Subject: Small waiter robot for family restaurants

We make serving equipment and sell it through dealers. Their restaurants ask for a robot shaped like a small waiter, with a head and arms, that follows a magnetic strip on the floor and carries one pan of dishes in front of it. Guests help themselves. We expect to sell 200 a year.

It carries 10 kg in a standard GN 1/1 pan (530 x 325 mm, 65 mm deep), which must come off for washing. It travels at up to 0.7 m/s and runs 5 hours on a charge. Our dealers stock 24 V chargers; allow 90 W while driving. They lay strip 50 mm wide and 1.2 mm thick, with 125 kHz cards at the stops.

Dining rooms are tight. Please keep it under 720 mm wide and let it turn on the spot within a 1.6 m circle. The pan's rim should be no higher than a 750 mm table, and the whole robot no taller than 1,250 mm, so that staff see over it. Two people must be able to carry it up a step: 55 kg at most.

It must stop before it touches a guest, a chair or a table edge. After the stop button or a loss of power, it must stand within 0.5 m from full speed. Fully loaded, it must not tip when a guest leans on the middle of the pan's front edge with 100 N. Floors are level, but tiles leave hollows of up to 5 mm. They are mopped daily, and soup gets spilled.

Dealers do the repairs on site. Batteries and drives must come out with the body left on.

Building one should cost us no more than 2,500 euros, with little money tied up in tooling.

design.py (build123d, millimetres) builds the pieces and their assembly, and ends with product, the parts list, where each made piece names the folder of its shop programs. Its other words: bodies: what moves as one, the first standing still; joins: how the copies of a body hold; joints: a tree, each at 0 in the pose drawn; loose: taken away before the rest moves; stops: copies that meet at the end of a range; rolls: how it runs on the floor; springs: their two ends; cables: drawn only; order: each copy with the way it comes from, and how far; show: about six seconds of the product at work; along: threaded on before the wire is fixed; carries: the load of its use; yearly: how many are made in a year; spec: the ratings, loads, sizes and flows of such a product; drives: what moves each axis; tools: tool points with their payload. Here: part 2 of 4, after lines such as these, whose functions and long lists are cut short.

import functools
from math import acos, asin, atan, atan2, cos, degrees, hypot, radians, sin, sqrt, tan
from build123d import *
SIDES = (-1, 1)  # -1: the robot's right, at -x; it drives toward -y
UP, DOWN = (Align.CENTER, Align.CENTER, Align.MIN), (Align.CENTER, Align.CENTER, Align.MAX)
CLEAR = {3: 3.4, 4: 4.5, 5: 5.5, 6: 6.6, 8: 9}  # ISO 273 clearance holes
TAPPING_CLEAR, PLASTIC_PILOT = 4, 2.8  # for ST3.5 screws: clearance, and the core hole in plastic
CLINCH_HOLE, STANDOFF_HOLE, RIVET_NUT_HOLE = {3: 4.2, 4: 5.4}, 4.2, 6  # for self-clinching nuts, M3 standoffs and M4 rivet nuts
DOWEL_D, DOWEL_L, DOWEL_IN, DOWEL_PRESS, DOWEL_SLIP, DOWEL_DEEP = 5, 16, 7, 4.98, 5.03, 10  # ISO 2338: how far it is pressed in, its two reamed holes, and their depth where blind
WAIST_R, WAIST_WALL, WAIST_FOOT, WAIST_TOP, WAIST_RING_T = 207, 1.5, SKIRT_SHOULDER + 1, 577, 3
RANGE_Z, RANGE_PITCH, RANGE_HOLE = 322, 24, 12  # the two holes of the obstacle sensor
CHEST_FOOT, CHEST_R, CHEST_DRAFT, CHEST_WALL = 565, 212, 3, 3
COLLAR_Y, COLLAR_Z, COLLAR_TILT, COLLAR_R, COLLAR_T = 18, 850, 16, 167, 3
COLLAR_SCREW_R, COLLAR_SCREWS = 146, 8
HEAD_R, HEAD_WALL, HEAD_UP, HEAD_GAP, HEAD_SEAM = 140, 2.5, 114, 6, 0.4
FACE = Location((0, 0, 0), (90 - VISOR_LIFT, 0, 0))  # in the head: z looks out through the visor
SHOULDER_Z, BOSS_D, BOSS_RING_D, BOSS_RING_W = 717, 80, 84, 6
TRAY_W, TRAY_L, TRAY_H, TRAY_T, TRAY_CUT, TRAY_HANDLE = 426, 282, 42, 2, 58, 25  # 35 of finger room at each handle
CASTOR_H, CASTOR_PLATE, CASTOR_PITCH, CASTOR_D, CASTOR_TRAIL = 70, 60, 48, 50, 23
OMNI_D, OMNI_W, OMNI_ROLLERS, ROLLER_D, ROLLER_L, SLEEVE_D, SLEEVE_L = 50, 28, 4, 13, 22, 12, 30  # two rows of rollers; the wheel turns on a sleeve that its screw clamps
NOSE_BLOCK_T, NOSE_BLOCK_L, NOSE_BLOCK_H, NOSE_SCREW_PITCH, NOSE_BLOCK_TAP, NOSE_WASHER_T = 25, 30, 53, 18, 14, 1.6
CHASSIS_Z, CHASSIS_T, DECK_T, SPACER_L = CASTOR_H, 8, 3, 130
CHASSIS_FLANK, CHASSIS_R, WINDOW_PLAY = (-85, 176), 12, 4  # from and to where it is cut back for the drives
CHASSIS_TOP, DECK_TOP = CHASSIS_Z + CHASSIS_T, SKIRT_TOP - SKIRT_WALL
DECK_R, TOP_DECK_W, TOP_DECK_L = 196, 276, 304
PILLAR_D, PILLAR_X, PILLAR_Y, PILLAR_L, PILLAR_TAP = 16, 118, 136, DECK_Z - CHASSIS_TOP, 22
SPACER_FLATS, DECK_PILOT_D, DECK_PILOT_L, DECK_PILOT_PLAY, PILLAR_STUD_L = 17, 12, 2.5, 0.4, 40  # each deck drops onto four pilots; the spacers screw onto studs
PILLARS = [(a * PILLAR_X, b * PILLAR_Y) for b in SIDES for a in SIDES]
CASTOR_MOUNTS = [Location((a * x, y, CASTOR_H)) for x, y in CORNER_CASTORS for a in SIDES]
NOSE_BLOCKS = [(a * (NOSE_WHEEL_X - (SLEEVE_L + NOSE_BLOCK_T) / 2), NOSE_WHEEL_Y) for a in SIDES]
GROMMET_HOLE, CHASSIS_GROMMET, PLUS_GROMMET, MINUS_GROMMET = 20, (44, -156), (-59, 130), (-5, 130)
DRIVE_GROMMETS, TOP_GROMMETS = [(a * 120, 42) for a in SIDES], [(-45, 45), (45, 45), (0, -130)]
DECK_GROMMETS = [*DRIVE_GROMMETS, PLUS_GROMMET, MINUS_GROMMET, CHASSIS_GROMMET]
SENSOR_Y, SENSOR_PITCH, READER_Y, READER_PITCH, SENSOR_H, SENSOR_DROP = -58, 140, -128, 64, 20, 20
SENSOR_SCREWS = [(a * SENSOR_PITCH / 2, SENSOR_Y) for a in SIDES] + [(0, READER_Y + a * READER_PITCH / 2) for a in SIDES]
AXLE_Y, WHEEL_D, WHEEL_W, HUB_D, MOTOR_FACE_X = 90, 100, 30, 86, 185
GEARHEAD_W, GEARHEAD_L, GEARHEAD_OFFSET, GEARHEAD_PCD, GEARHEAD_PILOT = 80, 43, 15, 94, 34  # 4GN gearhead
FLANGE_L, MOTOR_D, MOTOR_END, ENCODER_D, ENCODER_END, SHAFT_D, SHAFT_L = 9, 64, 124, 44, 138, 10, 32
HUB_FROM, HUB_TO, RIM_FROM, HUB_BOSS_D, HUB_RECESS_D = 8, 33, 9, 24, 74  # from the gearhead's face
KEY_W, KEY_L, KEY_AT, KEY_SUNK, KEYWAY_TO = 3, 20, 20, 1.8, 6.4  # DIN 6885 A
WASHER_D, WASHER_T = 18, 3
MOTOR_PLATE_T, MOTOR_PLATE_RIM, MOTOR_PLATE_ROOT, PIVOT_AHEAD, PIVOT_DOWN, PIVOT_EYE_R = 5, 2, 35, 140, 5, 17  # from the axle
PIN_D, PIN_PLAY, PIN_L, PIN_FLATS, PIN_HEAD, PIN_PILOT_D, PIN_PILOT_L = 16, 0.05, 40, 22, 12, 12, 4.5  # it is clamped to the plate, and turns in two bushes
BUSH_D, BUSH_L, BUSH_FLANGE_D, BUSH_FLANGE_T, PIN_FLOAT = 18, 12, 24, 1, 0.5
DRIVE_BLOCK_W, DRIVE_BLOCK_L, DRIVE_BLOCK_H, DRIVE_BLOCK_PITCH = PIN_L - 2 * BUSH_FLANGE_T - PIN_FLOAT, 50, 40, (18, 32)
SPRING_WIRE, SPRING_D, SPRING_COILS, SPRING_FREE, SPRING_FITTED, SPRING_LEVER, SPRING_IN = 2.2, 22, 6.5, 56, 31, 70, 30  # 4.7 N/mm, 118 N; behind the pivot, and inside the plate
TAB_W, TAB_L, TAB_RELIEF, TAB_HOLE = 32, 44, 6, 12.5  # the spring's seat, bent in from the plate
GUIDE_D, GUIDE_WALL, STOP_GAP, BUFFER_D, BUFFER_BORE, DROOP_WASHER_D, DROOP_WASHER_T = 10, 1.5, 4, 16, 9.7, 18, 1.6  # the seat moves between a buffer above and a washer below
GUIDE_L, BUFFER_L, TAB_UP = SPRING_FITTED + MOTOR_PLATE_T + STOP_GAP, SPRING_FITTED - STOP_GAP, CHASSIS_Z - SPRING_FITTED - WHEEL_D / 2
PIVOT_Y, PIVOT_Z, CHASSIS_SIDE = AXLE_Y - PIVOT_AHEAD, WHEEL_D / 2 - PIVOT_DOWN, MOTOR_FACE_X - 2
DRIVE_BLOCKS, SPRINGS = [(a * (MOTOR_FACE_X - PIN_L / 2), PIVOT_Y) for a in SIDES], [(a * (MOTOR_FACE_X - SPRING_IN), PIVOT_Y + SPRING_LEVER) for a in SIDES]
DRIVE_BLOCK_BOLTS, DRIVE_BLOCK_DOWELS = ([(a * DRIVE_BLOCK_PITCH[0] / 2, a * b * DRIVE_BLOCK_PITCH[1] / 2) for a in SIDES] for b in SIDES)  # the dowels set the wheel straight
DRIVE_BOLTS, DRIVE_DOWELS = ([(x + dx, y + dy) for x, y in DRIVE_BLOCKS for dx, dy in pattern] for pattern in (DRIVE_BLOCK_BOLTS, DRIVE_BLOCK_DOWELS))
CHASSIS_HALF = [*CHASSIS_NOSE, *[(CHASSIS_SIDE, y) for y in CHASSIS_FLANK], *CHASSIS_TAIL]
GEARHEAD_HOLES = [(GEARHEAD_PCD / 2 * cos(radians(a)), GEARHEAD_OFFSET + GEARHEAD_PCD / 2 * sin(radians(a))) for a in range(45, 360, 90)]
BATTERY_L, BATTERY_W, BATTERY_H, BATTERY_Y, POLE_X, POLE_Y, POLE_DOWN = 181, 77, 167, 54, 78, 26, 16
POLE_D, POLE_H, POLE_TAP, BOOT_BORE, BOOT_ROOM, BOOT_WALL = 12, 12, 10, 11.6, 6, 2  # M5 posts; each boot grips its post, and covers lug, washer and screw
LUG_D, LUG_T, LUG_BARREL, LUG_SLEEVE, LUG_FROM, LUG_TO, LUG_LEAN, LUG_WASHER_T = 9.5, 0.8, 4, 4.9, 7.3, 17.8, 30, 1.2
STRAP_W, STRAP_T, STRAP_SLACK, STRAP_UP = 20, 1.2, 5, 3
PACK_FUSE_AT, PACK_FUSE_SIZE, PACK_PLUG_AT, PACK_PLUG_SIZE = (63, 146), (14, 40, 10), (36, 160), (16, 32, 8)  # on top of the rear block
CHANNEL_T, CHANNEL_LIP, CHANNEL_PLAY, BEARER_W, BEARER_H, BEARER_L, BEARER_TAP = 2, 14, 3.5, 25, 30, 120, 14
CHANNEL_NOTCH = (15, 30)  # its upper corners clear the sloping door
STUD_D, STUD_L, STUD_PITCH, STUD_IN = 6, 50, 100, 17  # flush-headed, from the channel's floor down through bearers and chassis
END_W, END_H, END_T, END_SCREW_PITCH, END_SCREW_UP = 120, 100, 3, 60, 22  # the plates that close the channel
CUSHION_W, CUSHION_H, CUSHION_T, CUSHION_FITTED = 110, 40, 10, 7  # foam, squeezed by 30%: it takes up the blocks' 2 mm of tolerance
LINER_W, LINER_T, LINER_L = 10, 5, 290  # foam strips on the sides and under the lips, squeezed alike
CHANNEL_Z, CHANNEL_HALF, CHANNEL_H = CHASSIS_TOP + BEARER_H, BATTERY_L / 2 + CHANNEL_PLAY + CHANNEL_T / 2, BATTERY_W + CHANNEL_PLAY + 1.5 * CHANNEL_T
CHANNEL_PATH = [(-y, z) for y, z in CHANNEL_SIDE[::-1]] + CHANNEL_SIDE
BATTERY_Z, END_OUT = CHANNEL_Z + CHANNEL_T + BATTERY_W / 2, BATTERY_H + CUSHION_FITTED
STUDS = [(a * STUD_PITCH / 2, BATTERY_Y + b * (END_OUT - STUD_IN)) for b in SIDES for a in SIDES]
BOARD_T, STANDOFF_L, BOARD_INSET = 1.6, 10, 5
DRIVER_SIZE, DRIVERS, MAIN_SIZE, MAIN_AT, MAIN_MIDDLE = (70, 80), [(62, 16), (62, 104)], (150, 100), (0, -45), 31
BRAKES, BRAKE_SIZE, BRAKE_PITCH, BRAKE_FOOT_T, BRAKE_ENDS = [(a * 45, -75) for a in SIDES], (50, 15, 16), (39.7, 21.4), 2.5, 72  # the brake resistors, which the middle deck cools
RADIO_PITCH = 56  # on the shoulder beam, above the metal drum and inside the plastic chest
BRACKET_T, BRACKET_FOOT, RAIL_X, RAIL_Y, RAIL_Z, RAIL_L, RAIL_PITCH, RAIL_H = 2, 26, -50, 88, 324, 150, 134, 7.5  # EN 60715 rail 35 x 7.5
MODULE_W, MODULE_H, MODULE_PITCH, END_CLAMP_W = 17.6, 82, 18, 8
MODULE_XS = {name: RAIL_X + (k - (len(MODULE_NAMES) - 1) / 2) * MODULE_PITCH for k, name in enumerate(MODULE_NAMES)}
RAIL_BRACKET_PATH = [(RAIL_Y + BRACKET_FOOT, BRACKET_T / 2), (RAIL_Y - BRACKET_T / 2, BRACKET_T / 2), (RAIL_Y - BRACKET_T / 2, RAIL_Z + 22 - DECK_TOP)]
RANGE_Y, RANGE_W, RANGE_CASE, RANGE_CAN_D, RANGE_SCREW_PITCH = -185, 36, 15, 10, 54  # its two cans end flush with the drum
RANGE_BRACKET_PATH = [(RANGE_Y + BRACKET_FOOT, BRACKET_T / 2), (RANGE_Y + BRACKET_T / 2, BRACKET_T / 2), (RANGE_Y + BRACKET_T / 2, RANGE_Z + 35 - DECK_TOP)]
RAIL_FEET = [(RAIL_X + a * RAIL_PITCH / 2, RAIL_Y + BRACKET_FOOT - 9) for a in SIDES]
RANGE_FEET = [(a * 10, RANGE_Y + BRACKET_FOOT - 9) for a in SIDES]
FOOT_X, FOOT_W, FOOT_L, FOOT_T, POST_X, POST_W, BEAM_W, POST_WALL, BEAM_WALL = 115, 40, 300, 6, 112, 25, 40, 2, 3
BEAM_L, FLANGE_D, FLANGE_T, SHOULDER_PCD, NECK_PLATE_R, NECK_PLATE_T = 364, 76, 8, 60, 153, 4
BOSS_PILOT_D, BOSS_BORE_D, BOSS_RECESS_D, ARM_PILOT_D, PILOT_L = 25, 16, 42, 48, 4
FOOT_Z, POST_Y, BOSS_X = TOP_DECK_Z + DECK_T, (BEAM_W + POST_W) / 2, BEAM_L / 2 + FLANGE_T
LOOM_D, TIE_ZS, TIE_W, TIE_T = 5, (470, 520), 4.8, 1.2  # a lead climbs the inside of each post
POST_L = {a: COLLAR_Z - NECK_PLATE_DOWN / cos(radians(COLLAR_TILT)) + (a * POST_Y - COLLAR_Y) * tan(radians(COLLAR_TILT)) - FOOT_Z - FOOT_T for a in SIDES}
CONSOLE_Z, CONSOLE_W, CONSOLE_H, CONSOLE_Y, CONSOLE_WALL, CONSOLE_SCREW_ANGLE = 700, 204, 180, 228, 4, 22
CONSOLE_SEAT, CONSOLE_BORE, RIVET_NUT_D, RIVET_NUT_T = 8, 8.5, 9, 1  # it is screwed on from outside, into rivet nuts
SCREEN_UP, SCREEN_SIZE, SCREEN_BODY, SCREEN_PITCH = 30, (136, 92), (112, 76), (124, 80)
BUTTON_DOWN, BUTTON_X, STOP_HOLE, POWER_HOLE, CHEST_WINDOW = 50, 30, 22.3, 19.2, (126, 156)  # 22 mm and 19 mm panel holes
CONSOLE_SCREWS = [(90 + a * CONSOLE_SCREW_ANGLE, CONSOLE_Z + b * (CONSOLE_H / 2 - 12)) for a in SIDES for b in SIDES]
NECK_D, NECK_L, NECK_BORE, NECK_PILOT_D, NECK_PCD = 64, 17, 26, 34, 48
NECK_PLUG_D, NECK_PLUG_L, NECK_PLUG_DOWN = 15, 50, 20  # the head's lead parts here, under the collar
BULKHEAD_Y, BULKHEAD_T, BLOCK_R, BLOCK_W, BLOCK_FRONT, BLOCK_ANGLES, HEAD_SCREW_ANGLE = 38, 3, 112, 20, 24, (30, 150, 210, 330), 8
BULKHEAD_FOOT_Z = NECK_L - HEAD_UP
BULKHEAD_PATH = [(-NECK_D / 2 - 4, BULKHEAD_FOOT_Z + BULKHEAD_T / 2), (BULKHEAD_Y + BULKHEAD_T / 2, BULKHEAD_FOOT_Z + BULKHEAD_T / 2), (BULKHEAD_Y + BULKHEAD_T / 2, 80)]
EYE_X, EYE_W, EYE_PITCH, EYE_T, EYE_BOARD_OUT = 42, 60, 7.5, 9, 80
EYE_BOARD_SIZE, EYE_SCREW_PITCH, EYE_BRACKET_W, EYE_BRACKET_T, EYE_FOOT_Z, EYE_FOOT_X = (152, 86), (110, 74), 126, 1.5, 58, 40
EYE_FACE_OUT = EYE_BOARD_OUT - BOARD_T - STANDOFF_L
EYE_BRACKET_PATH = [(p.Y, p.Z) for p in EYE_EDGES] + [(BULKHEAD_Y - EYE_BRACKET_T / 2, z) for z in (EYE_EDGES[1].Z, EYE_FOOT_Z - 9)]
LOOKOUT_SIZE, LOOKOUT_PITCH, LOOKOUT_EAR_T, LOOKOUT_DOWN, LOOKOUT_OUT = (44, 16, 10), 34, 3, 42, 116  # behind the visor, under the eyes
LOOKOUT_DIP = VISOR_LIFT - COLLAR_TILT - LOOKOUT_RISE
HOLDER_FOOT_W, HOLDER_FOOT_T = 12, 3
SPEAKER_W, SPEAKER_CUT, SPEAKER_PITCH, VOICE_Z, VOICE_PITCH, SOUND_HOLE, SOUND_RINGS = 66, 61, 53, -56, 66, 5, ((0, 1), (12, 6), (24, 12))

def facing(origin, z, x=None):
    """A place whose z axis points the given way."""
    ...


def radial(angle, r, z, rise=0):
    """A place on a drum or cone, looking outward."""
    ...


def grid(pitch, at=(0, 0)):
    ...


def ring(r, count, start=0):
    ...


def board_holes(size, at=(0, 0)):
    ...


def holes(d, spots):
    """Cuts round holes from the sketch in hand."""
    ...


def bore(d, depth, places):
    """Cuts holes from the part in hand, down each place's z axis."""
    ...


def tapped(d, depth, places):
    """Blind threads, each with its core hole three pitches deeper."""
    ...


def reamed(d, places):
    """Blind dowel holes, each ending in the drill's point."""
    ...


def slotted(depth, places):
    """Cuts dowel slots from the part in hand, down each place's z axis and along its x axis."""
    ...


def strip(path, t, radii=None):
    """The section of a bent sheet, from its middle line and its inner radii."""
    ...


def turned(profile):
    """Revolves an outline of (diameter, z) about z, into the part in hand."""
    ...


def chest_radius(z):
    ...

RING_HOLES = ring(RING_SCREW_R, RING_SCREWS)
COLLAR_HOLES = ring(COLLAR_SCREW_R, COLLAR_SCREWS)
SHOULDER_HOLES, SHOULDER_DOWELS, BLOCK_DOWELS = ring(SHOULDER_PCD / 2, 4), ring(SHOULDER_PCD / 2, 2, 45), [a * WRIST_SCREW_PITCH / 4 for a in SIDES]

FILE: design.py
def make_serving_tray():
    def outline(less):
        with BuildSketch() as octagon:
            Rectangle(TRAY_W - 2 * (less + TRAY_HANDLE), TRAY_L - 2 * less)
            chamfer(vertices(), TRAY_CUT - 0.59 * less - TRAY_HANDLE + 2)
        return octagon.sketch

    with BuildPart() as tray:
        for wall, mode in ((0, Mode.ADD), (TRAY_T, Mode.SUBTRACT)):
            for z, less in ((wall, 20), (TRAY_H, 4)):
                with BuildSketch(Plane.XY.offset(z)):
                    add(outline(less + wall))
            loft(ruled=True, mode=mode)
        with BuildSketch(Plane.XY.offset(TRAY_H)):  # the rim widens to a handle at each end
            Rectangle(TRAY_W, TRAY_L)
            chamfer(vertices(), TRAY_CUT)
            add(outline(4 + TRAY_T), mode=Mode.SUBTRACT)
        extrude(amount=-TRAY_T)
    return tray.part


def dish(*runs):
    """Porcelain, revolved through runs of (radius, z): each is a curve, and straight lines join them."""
    with BuildPart() as china:
        with BuildSketch(Plane.XZ) as half:
            with BuildLine():
                for run, after in zip(runs, runs[1:] + runs[:1]):
                    if len(run) > 1:
                        Spline(*run)
                    Line(run[-1], after[0])
            make_face()
        revolve(half.sketch, Axis.Z)
    return china.part


def make_lidded_bowl():
    return dish([(0, 0)], [(34, 0)], [(34, 6), (57, 24), (65, 62)], [(67, 63)], [(67, 66), (48, 78), (17, 84)], [(20, 93)], [(15, 93)], [(14, 88)], [(0, 88)])


def make_soup_pot():
    return dish([(0, 0)], [(38, 0)], [(38, 5), (54, 30), (57, 96)], [(60, 97)], [(60, 101), (40, 112), (8, 118)], [(8, 122), (11, 128), (5, 134)], [(0, 134)])


def make_rice_bowl():
    return dish([(0, 0)], [(32, 0)], [(32, 6), (57, 28), (70, 70)], [(66, 70), (53, 30), (26, 10)], [(0, 10)])


# Base

def make_chassis():
    with BuildPart() as chassis:
        with BuildSketch():
            Polygon(*CHASSIS_HALF, *[(-x, y) for x, y in CHASSIS_HALF[::-1]], align=None)
            fillet(vertices(), CHASSIS_R)
            for side in SIDES:  # a notch for each drive to swing in: motor, gearhead
                steps = [(MOTOR_FACE_X - end - WINDOW_PLAY, size / 2 + WINDOW_PLAY) for end, size in ((ENCODER_END, MOTOR_D), (GEARHEAD_L + FLANGE_L, GEARHEAD_W))]
                ends = [x for x, _ in steps[1:]] + [MOTOR_FACE_X + 10]
                half = [spot for (x, y), end in zip(steps, ends) for spot in ((x, y), (end, y))]
                with BuildSketch(mode=Mode.SUBTRACT):
                    Polygon(*[(side * x, AXLE_Y - side * y) for x, y in half], *[(side * x, AXLE_Y + side * y) for x, y in half[::-1]], align=None)
                    fillet(vertices(), 3)
            holes(GROMMET_HOLE, [CHASSIS_GROMMET])
            holes(DOWEL_SLIP, CHASSIS_DOWELS)
            for d, spots in [*CHASSIS_HOLES.items(), *CHASSIS_TAPS.items()]:
                holes(d, spots)
        extrude(amount=CHASSIS_T)
        slotted(CHASSIS_T, CHASSIS_SLOTS)
    return chassis.part


CHASSIS_DOWELS, CHASSIS_SLOTS = DRIVE_DOWELS[::2], [facing((*spot, CHASSIS_T), (0, 0, 1), (*DRIVE_BLOCK_PITCH, 0)) for spot in DRIVE_DOWELS[1::2]]  # a hole and a slot for each drive block
CASTOR_GRID, NOSE_BLOCK_HOLES = grid((CASTOR_PITCH, CASTOR_PITCH)), [(0, a * NOSE_SCREW_PITCH / 2) for a in SIDES]
CASTOR_HOLES = [(mount.position.X + dx, mount.position.Y + dy) for mount in CASTOR_MOUNTS for dx, dy in CASTOR_GRID]
NOSE_SCREWS = [(x + dx, y + dy) for x, y in NOSE_BLOCKS for dx, dy in NOSE_BLOCK_HOLES]
CHASSIS_HOLES, CHASSIS_TAPS = {CLEAR[8]: PILLARS, CLEAR[6]: STUDS + NOSE_SCREWS}, {6: CASTOR_HOLES + DRIVE_BOLTS + SPRINGS, 4: SENSOR_SCREWS}
DRIVER_HOLES = [spot for at in DRIVERS for spot in board_holes(DRIVER_SIZE, at)]
BRAKE_FEET = [(a * BRAKE_PITCH[0] / 2, a * BRAKE_PITCH[1] / 2) for a in SIDES]
BRAKE_HOLES = [(x + dx, y + dy) for x, y in BRAKES for dx, dy in BRAKE_FEET]
MAIN_SUPPORTS = board_holes(MAIN_SIZE) + [(0, a * MAIN_MIDDLE) for a in SIDES]
MAIN_HOLES = [(MAIN_AT[0] + x, MAIN_AT[1] + y) for x, y in MAIN_SUPPORTS]


def make_middle_deck():
    with BuildPart() as deck:
        with BuildSketch():
            Circle(DECK_R)
            holes(DECK_PILOT_D + DECK_PILOT_PLAY, PILLARS)
            holes(GROMMET_HOLE, DECK_GROMMETS)
            holes(CLINCH_HOLE[4], RING_HOLES + RAIL_FEET + RANGE_FEET)
            holes(CLINCH_HOLE[3], BRAKE_HOLES)
            holes(STANDOFF_HOLE, DRIVER_HOLES)
        extrude(amount=DECK_T)
    return deck.part


def make_top_deck():
    with BuildPart() as deck:
        with BuildSketch():
            RectangleRounded(TOP_DECK_W, TOP_DECK_L, 18)
            holes(DECK_PILOT_D + DECK_PILOT_PLAY, PILLARS)
            holes(GROMMET_HOLE, TOP_GROMMETS)
            holes(STANDOFF_HOLE, MAIN_HOLES)
        extrude(amount=DECK_T)
    return deck.part


def deck_pilot(z):
    """The outline of the pilot on a pillar's or a spacer's shoulder."""
    return [(DECK_PILOT_D, z), (DECK_PILOT_D, z + DECK_PILOT_L - 0.5), (DECK_PILOT_D - 1, z + DECK_PILOT_L)]


def rod_ends(length):
    return [Location((0, 0, 0), (180, 0, 0)), Location((0, 0, length + DECK_PILOT_L))]


PILLAR_OUTSIDE = [(PILLAR_D - 1, 0), (PILLAR_D, 0.5), (PILLAR_D, PILLAR_L), *deck_pilot(PILLAR_L)]


def make_pillar():
    with BuildPart() as pillar:
        turned([(0, 0), *PILLAR_OUTSIDE, (0, PILLAR_L + DECK_PILOT_L)])
        tapped(8, PILLAR_TAP, rod_ends(PILLAR_L))
    return pillar.part


def make_deck_spacer():
    with BuildPart() as spacer:
        with BuildSketch():
            RegularPolygon(SPACER_FLATS / 2, 6, major_radius=False)
        extrude(amount=SPACER_L)
        turned([(0, SPACER_L), *deck_pilot(SPACER_L), (0, SPACER_L + DECK_PILOT_L)])
        tapped(8, PILLAR_TAP, rod_ends(SPACER_L))
    return spacer.part


def tube(outside, inside, length):
    with BuildPart() as sleeve:
        Cylinder(outside / 2, length, align=UP)
        Cylinder(inside / 2, length, align=UP, mode=Mode.SUBTRACT)
    return sleeve.part


# Drive pieces: z runs outward along the axle from the gearhead's face, y is up.

TAB_PATH = [(0, MOTOR_PLATE_T / 2), *[(TAB_UP - MOTOR_PLATE_T / 2, z) for z in (MOTOR_PLATE_T / 2, -TAB_L)]]


@functools.cache
def make_left_motor_plate():
    """Its pivot lies toward -x."""
    half, front, tab, bend = GEARHEAD_W / 2 + MOTOR_PLATE_RIM, -PIVOT_AHEAD - PIVOT_EYE_R, SPRING_LEVER - PIVOT_AHEAD, TAB_UP + MOTOR_PLATE_T
    low, high = GEARHEAD_OFFSET - half, GEARHEAD_OFFSET + half
    with BuildPart() as plate:
        with BuildSketch():
            Polygon((-half, low), (half, low), (half, high), (-half, high), (-half, MOTOR_PLATE_ROOT), (front, PIVOT_EYE_R - PIVOT_DOWN), (front, -PIVOT_EYE_R - PIVOT_DOWN), align=None)
            fillet(vertices().filter_by(lambda v: (v.X, v.Y) != (-half, low)), 6)
            with Locations((tab, bend)):
                Rectangle(TAB_W + TAB_RELIEF, GEARHEAD_W, align=(Align.CENTER, Align.MAX), mode=Mode.SUBTRACT)
            with Locations(*[(tab + a * (TAB_W + TAB_RELIEF) / 2, bend + TAB_RELIEF) for a in SIDES]):  # the bend's reliefs
                RectangleRounded(TAB_RELIEF, GEARHEAD_W, 2.5, align=(Align.CENTER, Align.MAX), mode=Mode.SUBTRACT)
            holes(GEARHEAD_PILOT + 0.3, [(0, 0)])
            holes(CLEAR[5], GEARHEAD_HOLES)
            holes(PIN_PILOT_D + 0.2, [(-PIVOT_AHEAD, -PIVOT_DOWN)])
        extrude(amount=MOTOR_PLATE_T)
        with BuildSketch(Plane.YZ.offset(tab)) as section:
            add(strip(TAB_PATH, MOTOR_PLATE_T))
        extrude(section.sketch, TAB_W / 2, both=True)
        bore(TAB_HOLE, MOTOR_PLATE_T, [facing((tab, TAB_UP, -SPRING_IN), (0, 1, 0))])
    return plate.part


def make_right_motor_plate():
    with BuildPart() as plate:
        add(mirror(make_left_motor_plate(), Plane.YZ, mode=Mode.PRIVATE))
    return plate.part


PIN_SHOULDER = PIN_HEAD + PIN_L
PIN_END = PIN_SHOULDER + PIN_PILOT_L
PIN_OUTSIDE = [(PIN_D - PIN_PLAY, PIN_HEAD), (PIN_D - PIN_PLAY, PIN_SHOULDER - 0.4), (PIN_D - PIN_PLAY - 0.8, PIN_SHOULDER), (PIN_PILOT_D, PIN_SHOULDER), (PIN_PILOT_D, PIN_END - 0.5), (PIN_PILOT_D - 1, PIN_END)]


def make_pivot_pin():
    with BuildPart() as pin:
        with BuildSketch():
            RegularPolygon(PIN_FLATS / 2, 6, major_radius=False)
        extrude(amount=PIN_HEAD)
        turned([(0, PIN_HEAD), *PIN_OUTSIDE, (0, PIN_END)])
        tapped(8, PILLAR_TAP, [(0, 0, PIN_END)])
    return pin.part


def make_pivot_bush():
    seated = BUSH_FLANGE_T - BUSH_L
    return revolved((PIN_D, seated), (BUSH_D - 1, seated), (BUSH_D, seated + 0.8), (BUSH_D, 0), (BUSH_FLANGE_D, 0), (BUSH_FLANGE_D, BUSH_FLANGE_T), (PIN_D + 0.6, BUSH_FLANGE_T), (PIN_D, BUSH_FLANGE_T - 0.3))


BUSH_SEATS = [facing((a * DRIVE_BLOCK_W / 2, 0, PIVOT_Z - CHASSIS_Z), (a, 0, 0)) for a in SIDES]


def make_drive_block():
    """The pivot's housing. Its top lies under the chassis, and its bore runs along x."""
    with BuildPart() as block:
        Box(DRIVE_BLOCK_W, DRIVE_BLOCK_L, DRIVE_BLOCK_H, align=DOWN)
        bore(BUSH_D, DRIVE_BLOCK_W, BUSH_SEATS[:1])
        chamfer(block.edges().filter_by(GeomType.CIRCLE), 0.5)
        bore(CLEAR[6], DRIVE_BLOCK_H, DRIVE_BLOCK_BOLTS)
        reamed(DOWEL_PRESS, [Location(spot) for spot in DRIVE_BLOCK_DOWELS])
    return block.part


def make_drive_spring():
    return tube(SPRING_D, SPRING_D - 2 * SPRING_WIRE, SPRING_FITTED)


def make_spring_guide():
    return tube(GUIDE_D, GUIDE_D - 2 * GUIDE_WALL, GUIDE_L)


RIM_TO, HUB_HOLE_D, HUB_HOLES = RIM_FROM + WHEEL_W, 18, ring(25, 5, -90)
HUB_OUTSIDE = [(HUB_BOSS_D, HUB_FROM), (HUB_BOSS_D, RIM_FROM), (HUB_D, RIM_FROM), (HUB_D, RIM_TO)]


def make_wheel_hub():
    with BuildPart() as hub:
        turned(HUB_OUTSIDE + [(HUB_RECESS_D, RIM_TO), (HUB_RECESS_D, HUB_TO), (SHAFT_D, HUB_TO), (SHAFT_D, HUB_FROM + 0.5), (SHAFT_D + 1, HUB_FROM)])
        with Locations((0, KEYWAY_TO / 2, RIM_TO)):
            Box(KEY_W, KEYWAY_TO, RIM_TO, align=DOWN, mode=Mode.SUBTRACT)
        bore(HUB_HOLE_D, RIM_TO, [(x, y, RIM_TO) for x, y in HUB_HOLES])
    return hub.part


def make_wheel_washer():
    return tube(WASHER_D, CLEAR[4], WASHER_T)


def make_tyre():
    with BuildPart() as tyre:
        turned([(HUB_D, RIM_FROM), (WHEEL_D, RIM_FROM), (WHEEL_D, RIM_TO), (HUB_D, RIM_TO)])
        fillet(tyre.edges().filter_by(GeomType.CIRCLE).group_by(SortBy.RADIUS)[-1], 4)
    return tyre.part


def make_gearmotor():
    with BuildPart() as motor:
        with BuildSketch():
            with Locations((0, GEARHEAD_OFFSET)):
                RectangleRounded(GEARHEAD_W, GEARHEAD_W, 6)
        extrude(amount=-GEARHEAD_L - FLANGE_L)
        with Locations((0, GEARHEAD_OFFSET)):
            Cylinder(MOTOR_D / 2, MOTOR_END, align=DOWN)
            Cylinder(ENCODER_D / 2, ENCODER_END, align=DOWN)
        Cylinder(GEARHEAD_PILOT / 2, 3, align=UP)
        bore(12.1, 28, [(0, 0, 3)])
        bore(5, 12, GEARHEAD_HOLES)
    return motor.part


KEY = facing((0, SHAFT_D / 2 - KEY_SUNK, KEY_AT), (0, 1, 0), (0, 0, 1))


def make_key():
    with BuildPart() as key:
        with BuildSketch():
            SlotOverall(KEY_L, KEY_W)
        extrude(amount=KEY_W)
    return key.part


def make_gearmotor_shaft():
    with BuildPart() as shaft:
        turned([(0, -24.9), (12, -24.9), (12, HUB_FROM), (SHAFT_D - 0.02, HUB_FROM), (SHAFT_D - 0.02, SHAFT_L - 0.5), (SHAFT_D - 1, SHAFT_L), (0, SHAFT_L)])
        add(KEY * make_key(), mode=Mode.SUBTRACT)
        bore(4, 12, [(0, 0, SHAFT_L)])
    return shaft.part


CASTOR_AXLE = facing((-CASTOR_TRAIL, 0, CASTOR_D / 2 - CASTOR_H), (0, 1, 0))


def make_castor_plate():
    with BuildPart() as plate:
        with BuildSketch():
            RectangleRounded(CASTOR_PLATE, CASTOR_PLATE, 5)
            holes(6.2, CASTOR_GRID)
        extrude(amount=-2)
        turned([(0, -2), (29, -2), (37, -5.9), (8, -5.9), (8, -12.1), (12, -12.1), (9, -14), (0, -14)])  # upper race and king pin
    return plate.part


def make_castor_fork():
    with BuildPart() as fork:
        with BuildSketch(Plane.XZ):
            with Locations((-CASTOR_TRAIL, CASTOR_D / 2 - CASTOR_H)):
                Circle(8)
            with Locations((0, -14)):
                Rectangle(40, 8)
            make_hull()
        extrude(amount=14.5, both=True)
        with Locations((0, 0, -12)):
            Box(100, 25, 60, align=DOWN, mode=Mode.SUBTRACT)
        turned([(0, -6), (37, -6), (40, -10), (0, -10)])  # lower race
        bore(8.2, 12, [(0, 0, -1)])
        with Locations(CASTOR_AXLE):
            Cylinder(3, 36)
    return fork.part


def make_castor_wheel():
    with BuildPart() as wheel:
        with Locations(CASTOR_AXLE):
            Cylinder(CASTOR_D / 2, 20)
        fillet(wheel.edges().filter_by(GeomType.CIRCLE), 3)
        with Locations(CASTOR_AXLE):
            Cylinder(7.5, 24.6)
            Cylinder(3.1, 30, mode=Mode.SUBTRACT)
    return wheel.part


NOSE_SEATS = [facing((a * NOSE_BLOCK_T / 2, 0, OMNI_D / 2 - CHASSIS_Z), (a, 0, 0), (0, a, 0)) for a in SIDES]


def make_nose_block():
    """Its top lies under the chassis, and the axle's thread runs through it along x."""
    with BuildPart() as block:
        Box(NOSE_BLOCK_T, NOSE_BLOCK_L, NOSE_BLOCK_H, align=DOWN)
        bore(8, NOSE_BLOCK_T, NOSE_SEATS[:1])
        tapped(6, NOSE_BLOCK_TAP, NOSE_BLOCK_HOLES)
    return block.part


def omni_roller(grow=0):
    """A barrel on its pin. It lies along x, and its top follows the wheel's rim."""
    pitch_r, half = (OMNI_D - ROLLER_D) / 2, ROLLER_L / 2 + grow
    end = sqrt((OMNI_D / 2 + grow) ** 2 - half**2) - pitch_r
    with BuildPart() as roller:
        with BuildSketch():
            with BuildLine():
                Polyline((-half, end), (-half, 0), (half, 0), (half, end))
                ThreePointArc((half, end), (0, ROLLER_D / 2 + grow), (-half, end))
            make_face()
        revolve(axis=Axis.X)
        Cylinder(1.5, ROLLER_L + 3, rotation=(0, 90, 0))
    return roller.part


def make_nose_wheel():
    """Its rollers, which let it slide sideways in a turn, are one piece with the hub"""
    rollers = [Location((0, 0, a * OMNI_W / 4), (0, 0, 360 * (k + (a > 0) / 2) / OMNI_ROLLERS)) * Location((0, (OMNI_D - ROLLER_D) / 2)) for a in SIDES for k in range(OMNI_ROLLERS)]
    pocket, roller = omni_roller(0.6), omni_roller()
    with BuildPart() as wheel:
        Cylinder(OMNI_D / 2 - 1, OMNI_W - 6)
        Cylinder(SLEEVE_D / 2 + 3, SLEEVE_L - 0.5)
        with Locations(*rollers):
            add(pocket, mode=Mode.SUBTRACT)
            add(roller)
        Cylinder(SLEEVE_D / 2 + 0.05, SLEEVE_L, mode=Mode.SUBTRACT)
    return wheel.part


POLES = [Location((a * POLE_X, POLE_Y, BATTERY_H - POLE_DOWN)) for a in SIDES]


def make_battery():
    with BuildPart() as battery:
        with BuildSketch():
            RectangleRounded(BATTERY_L, BATTERY_W, 3)
        extrude(amount=BATTERY_H)
        fillet(battery.faces().sort_by(Axis.Z)[0].edges(), 2)
        with Locations(*POLES):
            Box(26, 26, POLE_DOWN, align=UP, mode=Mode.SUBTRACT)
            Cylinder(POLE_D / 2, POLE_H, align=UP)
        bore(5, POLE_TAP, [place * Location((0, 0, POLE_H)) for place in POLES])
    return battery.part


def make_battery_lug():
    """Its lead leaves along x."""
    with BuildPart() as lug:
        with BuildSketch():
            Circle(LUG_D / 2)
            Rectangle(LUG_FROM - 0.2, 0.85 * LUG_BARREL, align=(Align.MIN, Align.CENTER))
            holes(5.3, [(0, 0)])
        extrude(amount=LUG_T)
        with BuildSketch(Plane.YZ.offset(LUG_FROM - LUG_T)):
            with Locations((0, LUG_BARREL / 2)):
                Circle(LUG_BARREL / 2)
                Circle(LUG_BARREL / 2 - LUG_T, mode=Mode.SUBTRACT)
        extrude(amount=4.8)
    return lug.part


def make_lug_sleeve():
    with BuildPart() as sleeve:
        with BuildSketch(Plane.YZ.offset(LUG_FROM)):
            with Locations((0, LUG_BARREL / 2)):
                Circle(LUG_SLEEVE / 2)
                Circle(LUG_BARREL / 2 + 0.03, mode=Mode.SUBTRACT)
        extrude(amount=LUG_TO - LUG_FROM)
    return sleeve.part

def make_terminal_boot():
    """A cap on the post, with a hood over the lug's barrel."""
    high, slot = POLE_H + BOOT_ROOM, LUG_SLEEVE + 0.3
    with BuildPart() as boot:
        Cylinder(POLE_D / 2 + BOOT_WALL, high + BOOT_WALL, align=UP)
        with Locations((LUG_TO / 2, 0, high + BOOT_WALL)):
            Box(LUG_TO, slot + 2 * BOOT_WALL, BOOT_ROOM + 2 * BOOT_WALL, align=DOWN)
        Cylinder(BOOT_BORE / 2, high, align=UP, mode=Mode.SUBTRACT)
        with Locations((LUG_TO / 2, 0)):
            Box(LUG_TO, slot, high, align=UP, mode=Mode.SUBTRACT)
    return boot.part


def make_battery_strap():
    """A loop round both blocks, slack at the rear for a finger."""
    with BuildPart() as strap:
        with BuildSketch():
            with Locations((0, STRAP_SLACK / 2)):
                RectangleRounded(BATTERY_L + 2 * STRAP_T, 2 * (BATTERY_H + STRAP_T) + STRAP_SLACK, 2 + STRAP_T)
                RectangleRounded(BATTERY_L, 2 * BATTERY_H + STRAP_SLACK, 2, mode=Mode.SUBTRACT)
        extrude(amount=STRAP_W)
    return strap.part


def lead_case(size):
    with BuildPart() as case:
        Box(*size, align=UP)
        fillet(case.edges().filter_by(Axis.Y), 2)
    return case.part


def make_battery_fuse():
    return lead_case(PACK_FUSE_SIZE)


def make_battery_plug():
    """Plug and socket, drawn mated as one piece"""
    return lead_case(PACK_PLUG_SIZE)


def make_battery_channel():
    """Its lips reach over the batteries' edges."""
    with BuildPart() as channel:
        with BuildSketch(Plane.YZ):
            add(strip(CHANNEL_PATH, CHANNEL_T))
        extrude(amount=BATTERY_H, both=True)
        with BuildSketch(Plane.XZ):
            with Locations(*[(a * BATTERY_H, CHANNEL_H) for a in SIDES]):
                RectangleRounded(*[2 * v for v in CHANNEL_NOTCH], 5)
        extrude(amount=BATTERY_L, both=True, mode=Mode.SUBTRACT)
        bore(STUD_D, CHANNEL_T, [(y - BATTERY_Y, x, CHANNEL_T) for x, y in STUDS])
    return channel.part


def make_channel_liner():
    with BuildPart() as liner:
        Box(LINER_L, LINER_W, LINER_T, align=UP)
    return liner.part


# The channel's ends: z runs outward from the bearer's face, y is up from the chassis.
END_HOLES = [Location((a * END_SCREW_PITCH / 2, END_SCREW_UP, 0)) for a in SIDES]
STUD_HOLES = [facing((a * STUD_PITCH / 2, BEARER_H, -STUD_IN), (0, 1, 0)) for a in SIDES]


def make_bearer():
    with BuildPart() as bearer:
        Box(BEARER_L, BEARER_H, BEARER_W, align=(Align.CENTER, Align.MIN, Align.MAX))
        bore(CLEAR[6], BEARER_H, STUD_HOLES)
        tapped(5, BEARER_TAP, END_HOLES)
    return bearer.part


def make_end_plate():
    with BuildPart() as plate:
        with BuildSketch():
            with Locations((0, 1 + END_H / 2)):
                RectangleRounded(END_W, END_H, 6)
            holes(CLEAR[5], END_HOLES)
        extrude(amount=END_T)
    return plate.part


def make_battery_cushion():
    with BuildPart() as cushion:
        Box(CUSHION_W, CUSHION_H, CUSHION_T, align=DOWN)
    return cushion.part


def module(length, width, height, spots, d, ears=0):
    """A cased unit with fixing holes; with ears, these lie in a flange."""
    with BuildPart() as case:
        with BuildSketch() as outline:
            RectangleRounded(length, width, 3)
        extrude(outline.sketch, ears or height)
        if ears:
            Box(2 * abs(spots[0][0]) - 12, width, height, align=UP)
        bore(d, height, [(x, y, height) for x, y in spots])
    return case.part


def make_strip_sensor():
    return module(165, 35, SENSOR_H, [(a * SENSOR_PITCH / 2, 0) for a in SIDES], CLEAR[4])


def make_card_reader():
    return module(60, 80, SENSOR_H, [(0, a * READER_PITCH / 2) for a in SIDES], CLEAR[4])


def make_brake_resistor():
    with BuildPart() as resistor:
        Box(*BRAKE_SIZE, align=UP)
        chamfer(resistor.edges().filter_by(Axis.X).group_by(Axis.Z)[-1], 3)
        with BuildSketch():  # two feet, across its corners
            with Locations(*BRAKE_FEET):
                Rectangle(BRAKE_SIZE[0] - BRAKE_PITCH[0], 8)
            holes(3.2, BRAKE_FEET)
        extrude(amount=BRAKE_FOOT_T)
        with Locations((0, 0, BRAKE_SIZE[2] / 2)):  # a solder pin at each end
            Cylinder(1.25, BRAKE_ENDS, rotation=(0, 90, 0))
    return resistor.part


def make_radio():
    return module(RADIO_PITCH + 10, 34, 18, [(a * RADIO_PITCH / 2, 0) for a in SIDES], CLEAR[3], 2)


def make_voice_module():
    return module(VOICE_PITCH + 10, 34, 14, [(a * VOICE_PITCH / 2, 0) for a in SIDES], CLEAR[3], 2)


def make_range_sensor():
    with BuildPart() as sensor:
        add(module(RANGE_SCREW_PITCH + 9, 18, RANGE_CASE, [(a * RANGE_SCREW_PITCH / 2, 0) for a in SIDES], CLEAR[3], 2))
        with Locations(*[(a * RANGE_PITCH / 2, 0) for a in SIDES]):
            Cylinder(RANGE_CAN_D / 2, WAIST_R + RANGE_Y, align=UP)
    return sensor.part


def angle_bracket(path, middle, width, feet, upright, clinch):
    with BuildPart() as bracket:
        with BuildSketch(Plane.YZ.offset(middle)) as section:
            add(strip(path, BRACKET_T))
        extrude(section.sketch, width / 2, both=True)
        bore(CLEAR[4], BRACKET_T, [(x, y, BRACKET_T) for x, y in feet])
        bore(CLINCH_HOLE[clinch], 2 * BRACKET_T, [facing((x, path[1][0] + BRACKET_T, z - DECK_TOP), (0, 1, 0)) for x, z in upright])
    return bracket.part


RAIL_SCREWS, RANGE_SCREWS = [(RAIL_X + a * RAIL_PITCH / 2, RAIL_Z) for a in SIDES], [(0, RANGE_Z + a * RANGE_SCREW_PITCH / 2) for a in SIDES]


def make_rail_bracket():
    return angle_bracket(RAIL_BRACKET_PATH, RAIL_X, RAIL_L, RAIL_FEET, RAIL_SCREWS, 4)


def make_range_bracket():
    return angle_bracket(RANGE_BRACKET_PATH, 0, RANGE_W, RANGE_FEET, RANGE_SCREWS, 3)


def make_rail():
    with BuildPart() as rail:
        with BuildSketch(Plane.YZ):
            half = [(13.5, 0), (13.5, RAIL_H - 1), (17.5, RAIL_H - 1), (17.5, RAIL_H), (12.5, RAIL_H), (12.5, 1)]
            Polygon(*half, *[(-y, z) for y, z in half[::-1]], align=None)
        extrude(amount=RAIL_L / 2, both=True)
        bore(CLEAR[4], 1, [(a * RAIL_PITCH / 2, 0, 1) for a in SIDES])
    return rail.part


RAIL_CLIP = [(17.5, RAIL_H), (17.5, RAIL_H - 1), (16.7, RAIL_H - 1), (17.7, 3)]  # hooked behind the rail's flanges


def on_rail(half, width):
    with BuildPart() as case:
        with BuildSketch(Plane.YZ) as section:
            Polygon(*RAIL_CLIP, *half, *[(-y, z) for y, z in (RAIL_CLIP + half)[::-1]], align=None)
        extrude(section.sketch, width / 2, both=True)
    return case.part


def rail_module(depth, lever=False):
    """A one-pole case to DIN 43880."""
    with BuildPart() as case:
        add(on_rail([(MODULE_H / 2, 3), (MODULE_H / 2, 50), (22.5, 50), (22.5, depth)], MODULE_W))
        if lever:
            with Locations((0, 6, depth)):
                Box(12, 8, 9, align=UP)
    return case.part


def make_end_clamp():
    return on_rail([(24, 3), (24, 22), (10, 36)], END_CLAMP_W)


def make_grommet(panel):
    """A push-in grommet, with a tapered lip."""
    with BuildPart() as grommet:
        turned([(15, -3), (GROMMET_HOLE - 1, -3), (22, -1), (22, 0), (GROMMET_HOLE, 0), (GROMMET_HOLE, panel), (25, panel), (25, panel + 2), (15, panel + 2)])
    return grommet.part


def board(size, spots):
    with BuildPart() as bare:
        with BuildSketch() as outline:
            RectangleRounded(*size, 3)
            holes(3.2, spots)
        extrude(outline.sketch, BOARD_T)
    return bare.part


def make_main_board():
    return board(MAIN_SIZE, MAIN_SUPPORTS)


def make_driver_board():
    return board(DRIVER_SIZE, board_holes(DRIVER_SIZE))


def make_eye_board():
    return board(EYE_BOARD_SIZE, grid(EYE_SCREW_PITCH))


def make_eye():
    with BuildPart() as matrix:
        Box(EYE_W, EYE_W, EYE_T - 1, align=UP)
        with GridLocations(EYE_PITCH, EYE_PITCH, 8, 8):
            Cylinder(2.5, EYE_T, align=UP)
    return matrix.part


# Mast

def box_tube(width, wall, length):
    with BuildPart() as post:
        with BuildSketch() as section:
            RectangleRounded(width, width, 2 * wall)
            RectangleRounded(width - 2 * wall, width - 2 * wall, wall, mode=Mode.SUBTRACT)
        extrude(section.sketch, length)
    return post.part


def post(length):
    with BuildPart() as upright:
        add(box_tube(POST_W, POST_WALL, length + POST_W))
        split(bisect_by=Plane(Location((0, 0, length), (COLLAR_TILT, 0, 0))), keep=Keep.BOTTOM)
    return upright.part


def make_front_post():
    return post(POST_L[-1])


def make_rear_post():
    return post(POST_L[1])


RADIO_HOLES = [radial(0, BEAM_W / 2, BEAM_L / 2 + a * RADIO_PITCH / 2) for a in SIDES]


def make_shoulder_beam():
    with BuildPart() as beam:
        add(box_tube(BEAM_W, BEAM_WALL, BEAM_L))
        bore(3, BEAM_WALL, RADIO_HOLES)
    return beam.part


def make_cable_tie():
    """Drawn tight round a post and the lead on its +x face."""
    with BuildPart() as tie:
        with BuildSketch():
            for grow, mode in ((TIE_T, Mode.ADD), (0, Mode.SUBTRACT)):
                half, r, out = POST_W / 2, 2 * POST_WALL, POST_W / 2 + LOOM_D + 0.6
                with BuildSketch(mode=Mode.PRIVATE) as loop:
                    RectangleRounded(POST_W + 2 * grow, POST_W + 2 * grow, r + grow)
                    Polygon(*[(x + grow, y) for x, y in ((half - r, r - half), (half, r - half), (out, -2), (out, 2), (half, half - r), (half - r, half - r))], align=None)
                add(loop.sketch, mode=mode)
        extrude(amount=TIE_W / 2, both=True)
        with Locations((0, POST_W / 2 + TIE_T + 2.5)):  # the ratchet head
            Box(8, 5, TIE_W + 3)
    return tie.part


def make_mast_foot():
    with BuildPart() as foot:
        with BuildSketch():
            RectangleRounded(FOOT_W, FOOT_L, 12)
            holes(CLEAR[8], [(PILLAR_X - FOOT_X, a * PILLAR_Y) for a in SIDES])
            holes(6, [(POST_X - FOOT_X, a * POST_Y) for a in SIDES])  # vents the posts
        extrude(amount=FOOT_T)
    return foot.part


def make_shoulder_flange():
    """Both flanges are faced and drilled in line once the mast is welded."""
    with BuildPart() as flange:
        with BuildSketch():
            Circle(FLANGE_D / 2)
            holes(BOSS_PILOT_D, [(0, 0)])
            holes(6, SHOULDER_HOLES)
            holes(DOWEL_PRESS, SHOULDER_DOWELS)
        extrude(amount=FLANGE_T)
    return flange.part


def make_neck_plate():
    with BuildPart() as plate:
        with BuildSketch():
            Circle(NECK_PLATE_R)
            SlotOverall(2 * COLLAR_SCREW_R - 28, 2 * POST_X - POST_W - 16, rotation=90, mode=Mode.SUBTRACT)
            holes(4, COLLAR_HOLES)
        extrude(amount=NECK_PLATE_T)
    return plate.part


# Console: z looks out of the robot's back from its face, y is up.

CONSOLE = radial(90, CONSOLE_Y, CONSOLE_Z)
CONSOLE_FIXINGS = [radial(a, chest_radius(z), z, CHEST_DRAFT) for a, z in CONSOLE_SCREWS]
SCREEN_HOLES = grid(SCREEN_PITCH, (0, SCREEN_UP))


def make_console():
    with BuildPart() as console:
        with BuildSketch():
            RectangleRounded(CONSOLE_W, CONSOLE_H, 12)
        extrude(amount=-60)
        chamfer(console.faces().sort_by(Axis.Z)[-1].edges(), 2)
        with BuildSketch(Plane.XY.offset(-CONSOLE_WALL)):
            Rectangle(CONSOLE_W - 2 * CONSOLE_WALL, CONSOLE_H - 2 * CONSOLE_WALL)
            with GridLocations(CONSOLE_W, CONSOLE_H, 2, 2):  # a post in each corner
                RectangleRounded(70, 42, 5, mode=Mode.SUBTRACT)
        extrude(amount=-60, mode=Mode.SUBTRACT)
        with Locations(CONSOLE.inverse() * Location((0, 0, CHEST_FOOT))):  # seats on the chest
            Cone(CHEST_R + 0.08, chest_radius(COLLAR_Z) + 0.08, COLLAR_Z - CHEST_FOOT, align=UP, mode=Mode.SUBTRACT)
        with Locations((0, SCREEN_UP)):
            Box(SCREEN_BODY[0] + 1, SCREEN_BODY[1] + 1, CONSOLE_WALL, align=DOWN, mode=Mode.SUBTRACT)
        bore(CLEAR[3], CONSOLE_WALL, SCREEN_HOLES)
        bore(STOP_HOLE, CONSOLE_WALL, [(BUTTON_X, -BUTTON_DOWN)])
        bore(POWER_HOLE, CONSOLE_WALL, [(-BUTTON_X, -BUTTON_DOWN)])
        for d, top, depth in ((CONSOLE_BORE, CONSOLE_SEAT + 50, 50), (CLEAR[4], CONSOLE_SEAT, CONSOLE_SEAT), (RIVET_NUT_D + 1, RIVET_NUT_T, 2 * RIVET_NUT_T)):
            bore(d, depth, [CONSOLE.inverse() * place * Location((0, 0, top)) for place in CONSOLE_FIXINGS])
    return console.part


def make_screen():
    with BuildPart() as screen:
        with BuildSketch():
            RectangleRounded(*SCREEN_SIZE, 4)
        extrude(amount=8)
        Box(*SCREEN_BODY, 24, align=DOWN)
        with Locations((0, 0, 8)):
            Box(110, 64, 1, align=DOWN, mode=Mode.SUBTRACT)
        bore(3, 6, [(x, y, 6) for x, y in grid(SCREEN_PITCH)])
    return screen.part


def revolved(*profile):
    with BuildPart() as piece:
        turned(profile)
    return piece.part


def make_stop_body():
    return revolved((0, -47), (21, -47), (21, -14), (22, -14), (22, 0), (29.5, 0), (29.5, 11), (16.2, 11), (16.2, -5), (0, -5))


def make_stop_head():
    return revolved((0, 0), (16, 0), (16, 20), (40, 20), (40, 31), (30, 37), (0, 39))


def make_power_body():
    return revolved((0, -32), (18, -32), (18, -16), (19, -16), (19, 0), (22, 0), (22, 1), (20, 2), (13.2, 2), (13.2, -8), (0, -8))


def make_power_cap():
    return revolved((0, -6), (13, -6), (13, 2), (0, 2))


def make_socket():
    return revolved((0, -10), (16, -10), (16, -2.5), (19, -2.5), (19, 0), (16, 0), (16, 11.5), (12.5, 11.5), (12.5, 1), (0, 1))


def make_socket_cap():
    return revolved((16, 5), (20, 5), (20, 13), (18, 14), (0, 14), (0, 11.5), (16, 11.5))


def make_neck_plug():
    """Plug and socket, drawn mated as one piece"""
    return revolved((0, 0), (9, 0), (NECK_PLUG_D, -8), (NECK_PLUG_D, 8 - NECK_PLUG_L), (9, -NECK_PLUG_L), (0, -NECK_PLUG_L))


# Inside the head

NECK_OUTSIDE = [(NECK_PILOT_D - 1, 0.5 - COLLAR_T), (NECK_PILOT_D, 1 - COLLAR_T), (NECK_PILOT_D, 0), (NECK_D - 1, 0), (NECK_D, 0.5), (NECK_D, NECK_L - 0.5), (NECK_D - 1, NECK_L)]
NECK_HOLES = ring(NECK_PCD / 2, 4, 45)
BLOCK_HOLES = [(BLOCK_R * cos(radians(a)), BLOCK_R * sin(radians(a))) for a in BLOCK_ANGLES]
SPEAKER_HOLES, VOICE_HOLES, EYE_FEET = grid((SPEAKER_PITCH, SPEAKER_PITCH)), [(a * VOICE_PITCH / 2, VOICE_Z) for a in SIDES], [(a * EYE_FOOT_X, EYE_FOOT_Z) for a in SIDES]
LOOM_HOLE = (-68, -20)


def on_bulkhead(spot, out=0):
    """A place on the bulkhead's back, looking backward."""
    return facing((spot[0], BULKHEAD_Y + BULKHEAD_T + out, spot[1]), (0, 1, 0), (1, 0, 0))


def make_neck():
    with BuildPart() as neck:
        turned(NECK_OUTSIDE + [(NECK_BORE + 2, NECK_L), (NECK_BORE, NECK_L - 1), (NECK_BORE, 0.5 - COLLAR_T)])
        bore(CLEAR[4], NECK_L, [(x, y, NECK_L) for x, y in NECK_HOLES])
    return neck.part


def make_bulkhead():
    with BuildPart() as bulkhead:
        with BuildSketch(Plane.YZ):
            add(strip(BULKHEAD_PATH, BULKHEAD_T))
        extrude(amount=HEAD_R, both=True)
        with BuildSketch(Plane.XZ):
            x, z = (v + 9 for v in BLOCK_HOLES[0])
            half = [(NECK_D / 2 + 4, -HEAD_R), (NECK_D / 2 + 4, BULKHEAD_FOOT_Z + 14), (x, -z), (x, z), (EYE_BRACKET_W / 2, BULKHEAD_PATH[-1][1])]
            Polygon(*half, *[(-x, z) for x, z in half[::-1]], align=None)
            fillet(vertices().filter_by(lambda v: abs(v.X) > NECK_D), 6)
        extrude(amount=HEAD_R, both=True, mode=Mode.INTERSECT)
        bore(GROMMET_HOLE, BULKHEAD_T, [(0, 0, BULKHEAD_FOOT_Z + BULKHEAD_T)])
        bore(CLINCH_HOLE[4], BULKHEAD_T, [(x, y, BULKHEAD_FOOT_Z + BULKHEAD_T) for x, y in NECK_HOLES])
        for d, spots in ((SPEAKER_CUT, [(0, 0)]), (TAPPING_CLEAR, BLOCK_HOLES), (CLINCH_HOLE[3], SPEAKER_HOLES + VOICE_HOLES), (CLEAR[3], EYE_FEET), (GROMMET_HOLE, [LOOM_HOLE])):
            bore(d, BULKHEAD_T, [on_bulkhead(spot) for spot in spots])
    return bulkhead.part


def make_eye_bracket():
    with BuildPart() as bracket:
        with BuildSketch(Plane.YZ):
            add(strip(EYE_BRACKET_PATH, EYE_BRACKET_T))
        extrude(amount=EYE_BRACKET_W / 2, both=True)
        bore(CLINCH_HOLE[3], BULKHEAD_T + EYE_BRACKET_T, [on_bulkhead(spot) for spot in EYE_FEET])
        bore(STANDOFF_HOLE, 4, [FACE * Location((x, y, EYE_FACE_OUT + 2)) for x, y in grid(EYE_SCREW_PITCH)])
        with BuildSketch(Plane(FACE).offset(EYE_FACE_OUT - 1)):  # the board's plugs stand through this window
            RectangleRounded(EYE_SCREW_PITCH[0] - 16, EYE_SCREW_PITCH[1], 6)
        extrude(amount=4, mode=Mode.SUBTRACT)
    return bracket.part


LOOKOUT = Location((0, -LOOKOUT_DOWN, LOOKOUT_OUT), (LOOKOUT_DIP, 0, 0))  # seen from the visor's axis
LOOKOUT_HOLES, HOLDER_HOLES = [(a * LOOKOUT_PITCH / 2, 0) for a in SIDES], grid(EYE_SCREW_PITCH)[::2]


def make_lookout_sensor():
    return module(*LOOKOUT_SIZE, LOOKOUT_HOLES, TAPPING_CLEAR, LOOKOUT_EAR_T)


def make_lookout_holder():
    """Its foot lies under the eye board's two lower screws."""
    low, high = (a * HOLDER_FOOT_W / 2 - EYE_SCREW_PITCH[1] / 2 for a in SIDES)
    on_face = lambda v: (v, LOOKOUT_OUT + (v + LOOKOUT_DOWN) * tan(radians(LOOKOUT_DIP)))
    with BuildPart() as holder:
        with BuildSketch(Plane.XY.offset(EYE_BOARD_OUT)):
            with Locations((0, (low + high) / 2)):
                SlotCenterToCenter(EYE_SCREW_PITCH[0], HOLDER_FOOT_W)
            holes(CLEAR[3], HOLDER_HOLES)
        extrude(amount=HOLDER_FOOT_T)
        with BuildSketch(Plane.YZ) as section:
            Polygon((low, EYE_BOARD_OUT), (high, EYE_BOARD_OUT), on_face(high), on_face(-LOOKOUT_DOWN - LOOKOUT_SIZE[1] / 2), (low, EYE_BOARD_OUT + HOLDER_FOOT_T), align=None)
        extrude(section.sketch, LOOKOUT_SIZE[0] / 2, both=True)
        bore(PLASTIC_PILOT, 11.5, [LOOKOUT * Location(spot) for spot in LOOKOUT_HOLES])
    return holder.part


def make_head_block():
    """Bonded across the seam inside the front half; it lies on +x here."""
    with BuildPart() as block:
        with Locations((BLOCK_R - 8, -BLOCK_FRONT)):
            Box(HEAD_R, BLOCK_FRONT + BULKHEAD_Y, BLOCK_W, align=(Align.MIN, Align.MIN, Align.CENTER))
        Sphere(HEAD_R - HEAD_WALL - 0.03, rotation=(0, 0, 180), mode=Mode.INTERSECT)
        bore(PLASTIC_PILOT, 14, [facing((BLOCK_R, BULKHEAD_Y, 0), (0, 1, 0))])
        bore(PLASTIC_PILOT, 16, [radial(HEAD_SCREW_ANGLE, HEAD_R, 0)])
    return block.part


def make_speaker():
    with BuildPart() as speaker:
        with BuildSketch():
            RectangleRounded(SPEAKER_W, SPEAKER_W, 6)
            holes(3.6, SPEAKER_HOLES)
        extrude(amount=2)
        turned([(0, -33), (45, -33), (45, -19), (40, -19), (SPEAKER_CUT - 1, 0), (0, 0)])
        with Locations((0, 0, 2)):
            Cone(8, 27, 12, align=DOWN, mode=Mode.SUBTRACT)
    return speaker.part


# Standard fasteners

def screw(d, length, head, key=0):
    """The head is an outline of (diameter, z); key is the socket's size across flats."""
    with BuildPart() as piece:
        turned([(0, -length), (0.8 * d, -length), (d, 0.1 * d - length), (d, 0), *head, (0, head[-1][1])])
        with BuildSketch(Plane.XY.offset(head[-1][1])) as recess:
            if key:
                RegularPolygon(key / 2, 6, major_radius=False)
            else:
                Rectangle(0.9 * d, 0.2 * d)
                Rectangle(0.2 * d, 0.9 * d)
        extrude(recess.sketch, -0.55 * head[-1][1], mode=Mode.SUBTRACT)
    return piece.part


@functools.cache
def cap_screw(d, length):  # ISO 4762
    head, key = {4: (7, 3), 5: (8.5, 4), 6: (10, 5), 8: (13, 6)}[d]
    return screw(d, length, [(head, 0), (head, 0.9 * d), (head - 0.2 * d, d)], key)


@functools.cache
def button_screw(d, length):  # ISO 7380
    head, high, key = {3: (5.7, 1.65, 2), 4: (7.6, 2.2, 2.5), 5: (9.5, 2.75, 3), 6: (10.5, 3.3, 4)}[d]
    return screw(d, length, [(head, 0), (head, 0.15 * high), (0.8 * head, 0.65 * high), (0.45 * head, high)], key)


@functools.cache
def pan_head(d, length):  # ISO 7045, and ISO 7049 for the tapping screws
    head, high = {3: (5.6, 2.4), 3.5: (6.6, 2.9), 5: (9.5, 3.7)}[d]
    return screw(d, length, [(head, 0), (head, 0.5 * high), (0.62 * head, high)])


def nut(d, flats, height):
    with BuildPart() as piece:
        with BuildSketch() as hexagon:
            RegularPolygon(flats / 2, 6, major_radius=False)
            Circle(d / 2, mode=Mode.SUBTRACT)
        extrude(hexagon.sketch, height)
    return piece.part


def lock_nut():  # ISO 7040 M6
    with BuildPart() as piece:
        add(nut(6, 10, 5.2))
        turned([(6, 5.2), (9.4, 5.2), (8, 7), (6, 7)])
    return piece.part


def clinch_nut(d):
    body, high = {3: (6.3, 1.5), 4: (7.9, 2)}[d]
    return revolved((d, -0.9), (CLINCH_HOLE[d], -0.9), (CLINCH_HOLE[d], 0), (body, 0), (body, high), (d, high))


def rivet_nut():  # M4; the collar that forms behind the wall is left out
    return revolved((4, -10), (RIVET_NUT_HOLE, -10), (RIVET_NUT_HOLE, 0), (RIVET_NUT_D, 0), (RIVET_NUT_D, RIVET_NUT_T), (4.7, RIVET_NUT_T), (4.7, -5.5), (4, -5.5))


def dowel():  # ISO 2338
    return revolved((0, 0), (DOWEL_D - 1, 0), (DOWEL_D, 0.5), (DOWEL_D, DOWEL_L - 0.5), (DOWEL_D - 1, DOWEL_L), (0, DOWEL_L))


def set_screw(d, length, key):  # ISO 4026
    with BuildPart() as piece:
        turned([(0, -length), (0.8 * d, -length), (d, 0.1 * d - length), (d, 0), (0, 0)])
        with BuildSketch():
            RegularPolygon(key / 2, 6, major_radius=False)
        extrude(amount=-key, mode=Mode.SUBTRACT)
    return piece.part


def insert(d, length):
    return revolved((d, -length), (d + 1, -length), (d + 1, 0), (d, 0))


# Places

def spots(flat, z, flip=False):
    return [Location((x, y, z), (180 * flip, 0, 0)) for x, y in flat]


def shift(places, z, flip=False):
    return [place * Location((0, 0, z), (180 * flip, 0, 0)) for place in places]


DRIVES = [facing((a * MOTOR_FACE_X, AXLE_Y, WHEEL_D / 2), (a, 0, 0), (0, a, 0)) for a in SIDES]
CASTOR_PLACES = [Location(mount.position, (0, 0, -90)) for mount in CASTOR_MOUNTS]
NOSE_AXLES = [place * seat for place, seat in zip(spots(NOSE_BLOCKS, CHASSIS_Z), NOSE_SEATS)]
PIVOTS = [facing((a * MOTOR_FACE_X, PIVOT_Y, PIVOT_Z), (a, 0, 0), (0, a, 0)) for a in SIDES]
BATTERIES = [facing((0, BATTERY_Y, BATTERY_Z), (0, a, 0), (-a, 0, 0)) for a in SIDES]
LUGS = [place * spot * Location((0, 0, POLE_H), (0, 0, 90 + a * LUG_LEAN)) for place in BATTERIES for a, spot in zip(SIDES, POLES)]
ENDS = [Location((0, BATTERY_Y, 0)) * radial(90 * a, END_OUT, CHASSIS_TOP) for a in SIDES]
LINERS = [facing((a * x, BATTERY_Y, z), toward, (0, 1, 0)) for a in SIDES
          for x, z, toward in ((CHANNEL_HALF - CHANNEL_T / 2, BATTERY_Z, (-a, 0, 0)), (CHANNEL_HALF - CHANNEL_LIP + LINER_W / 2, CHANNEL_Z + CHANNEL_H - CHANNEL_T / 2, (0, 0, -1)))]
RAIL = facing((RAIL_X, RAIL_Y, RAIL_Z), (0, 1, 0), (-1, 0, 0))
MODULES = {name: RAIL * Location((RAIL_X - x, 0, 0)) for name, x in MODULE_XS.items()}
RAIL_FIXINGS = [facing((x, RAIL_Y, z), (0, 1, 0)) for x, z in RAIL_SCREWS]
RANGE_FIXINGS = [facing((x, RANGE_Y, z), (0, -1, 0)) for x, z in RANGE_SCREWS]
SHOULDERS = [facing((a * BOSS_X, 0, SHOULDER_Z), (a, 0, 0), across) for a, across in zip(SIDES, ((0, 0, 1), (0, 1, 0)))]
BEAM, RADIO = facing((-BEAM_L / 2, 0, SHOULDER_Z), (1, 0, 0), (0, 1, 0)), radial(90, BEAM_W / 2, SHOULDER_Z)
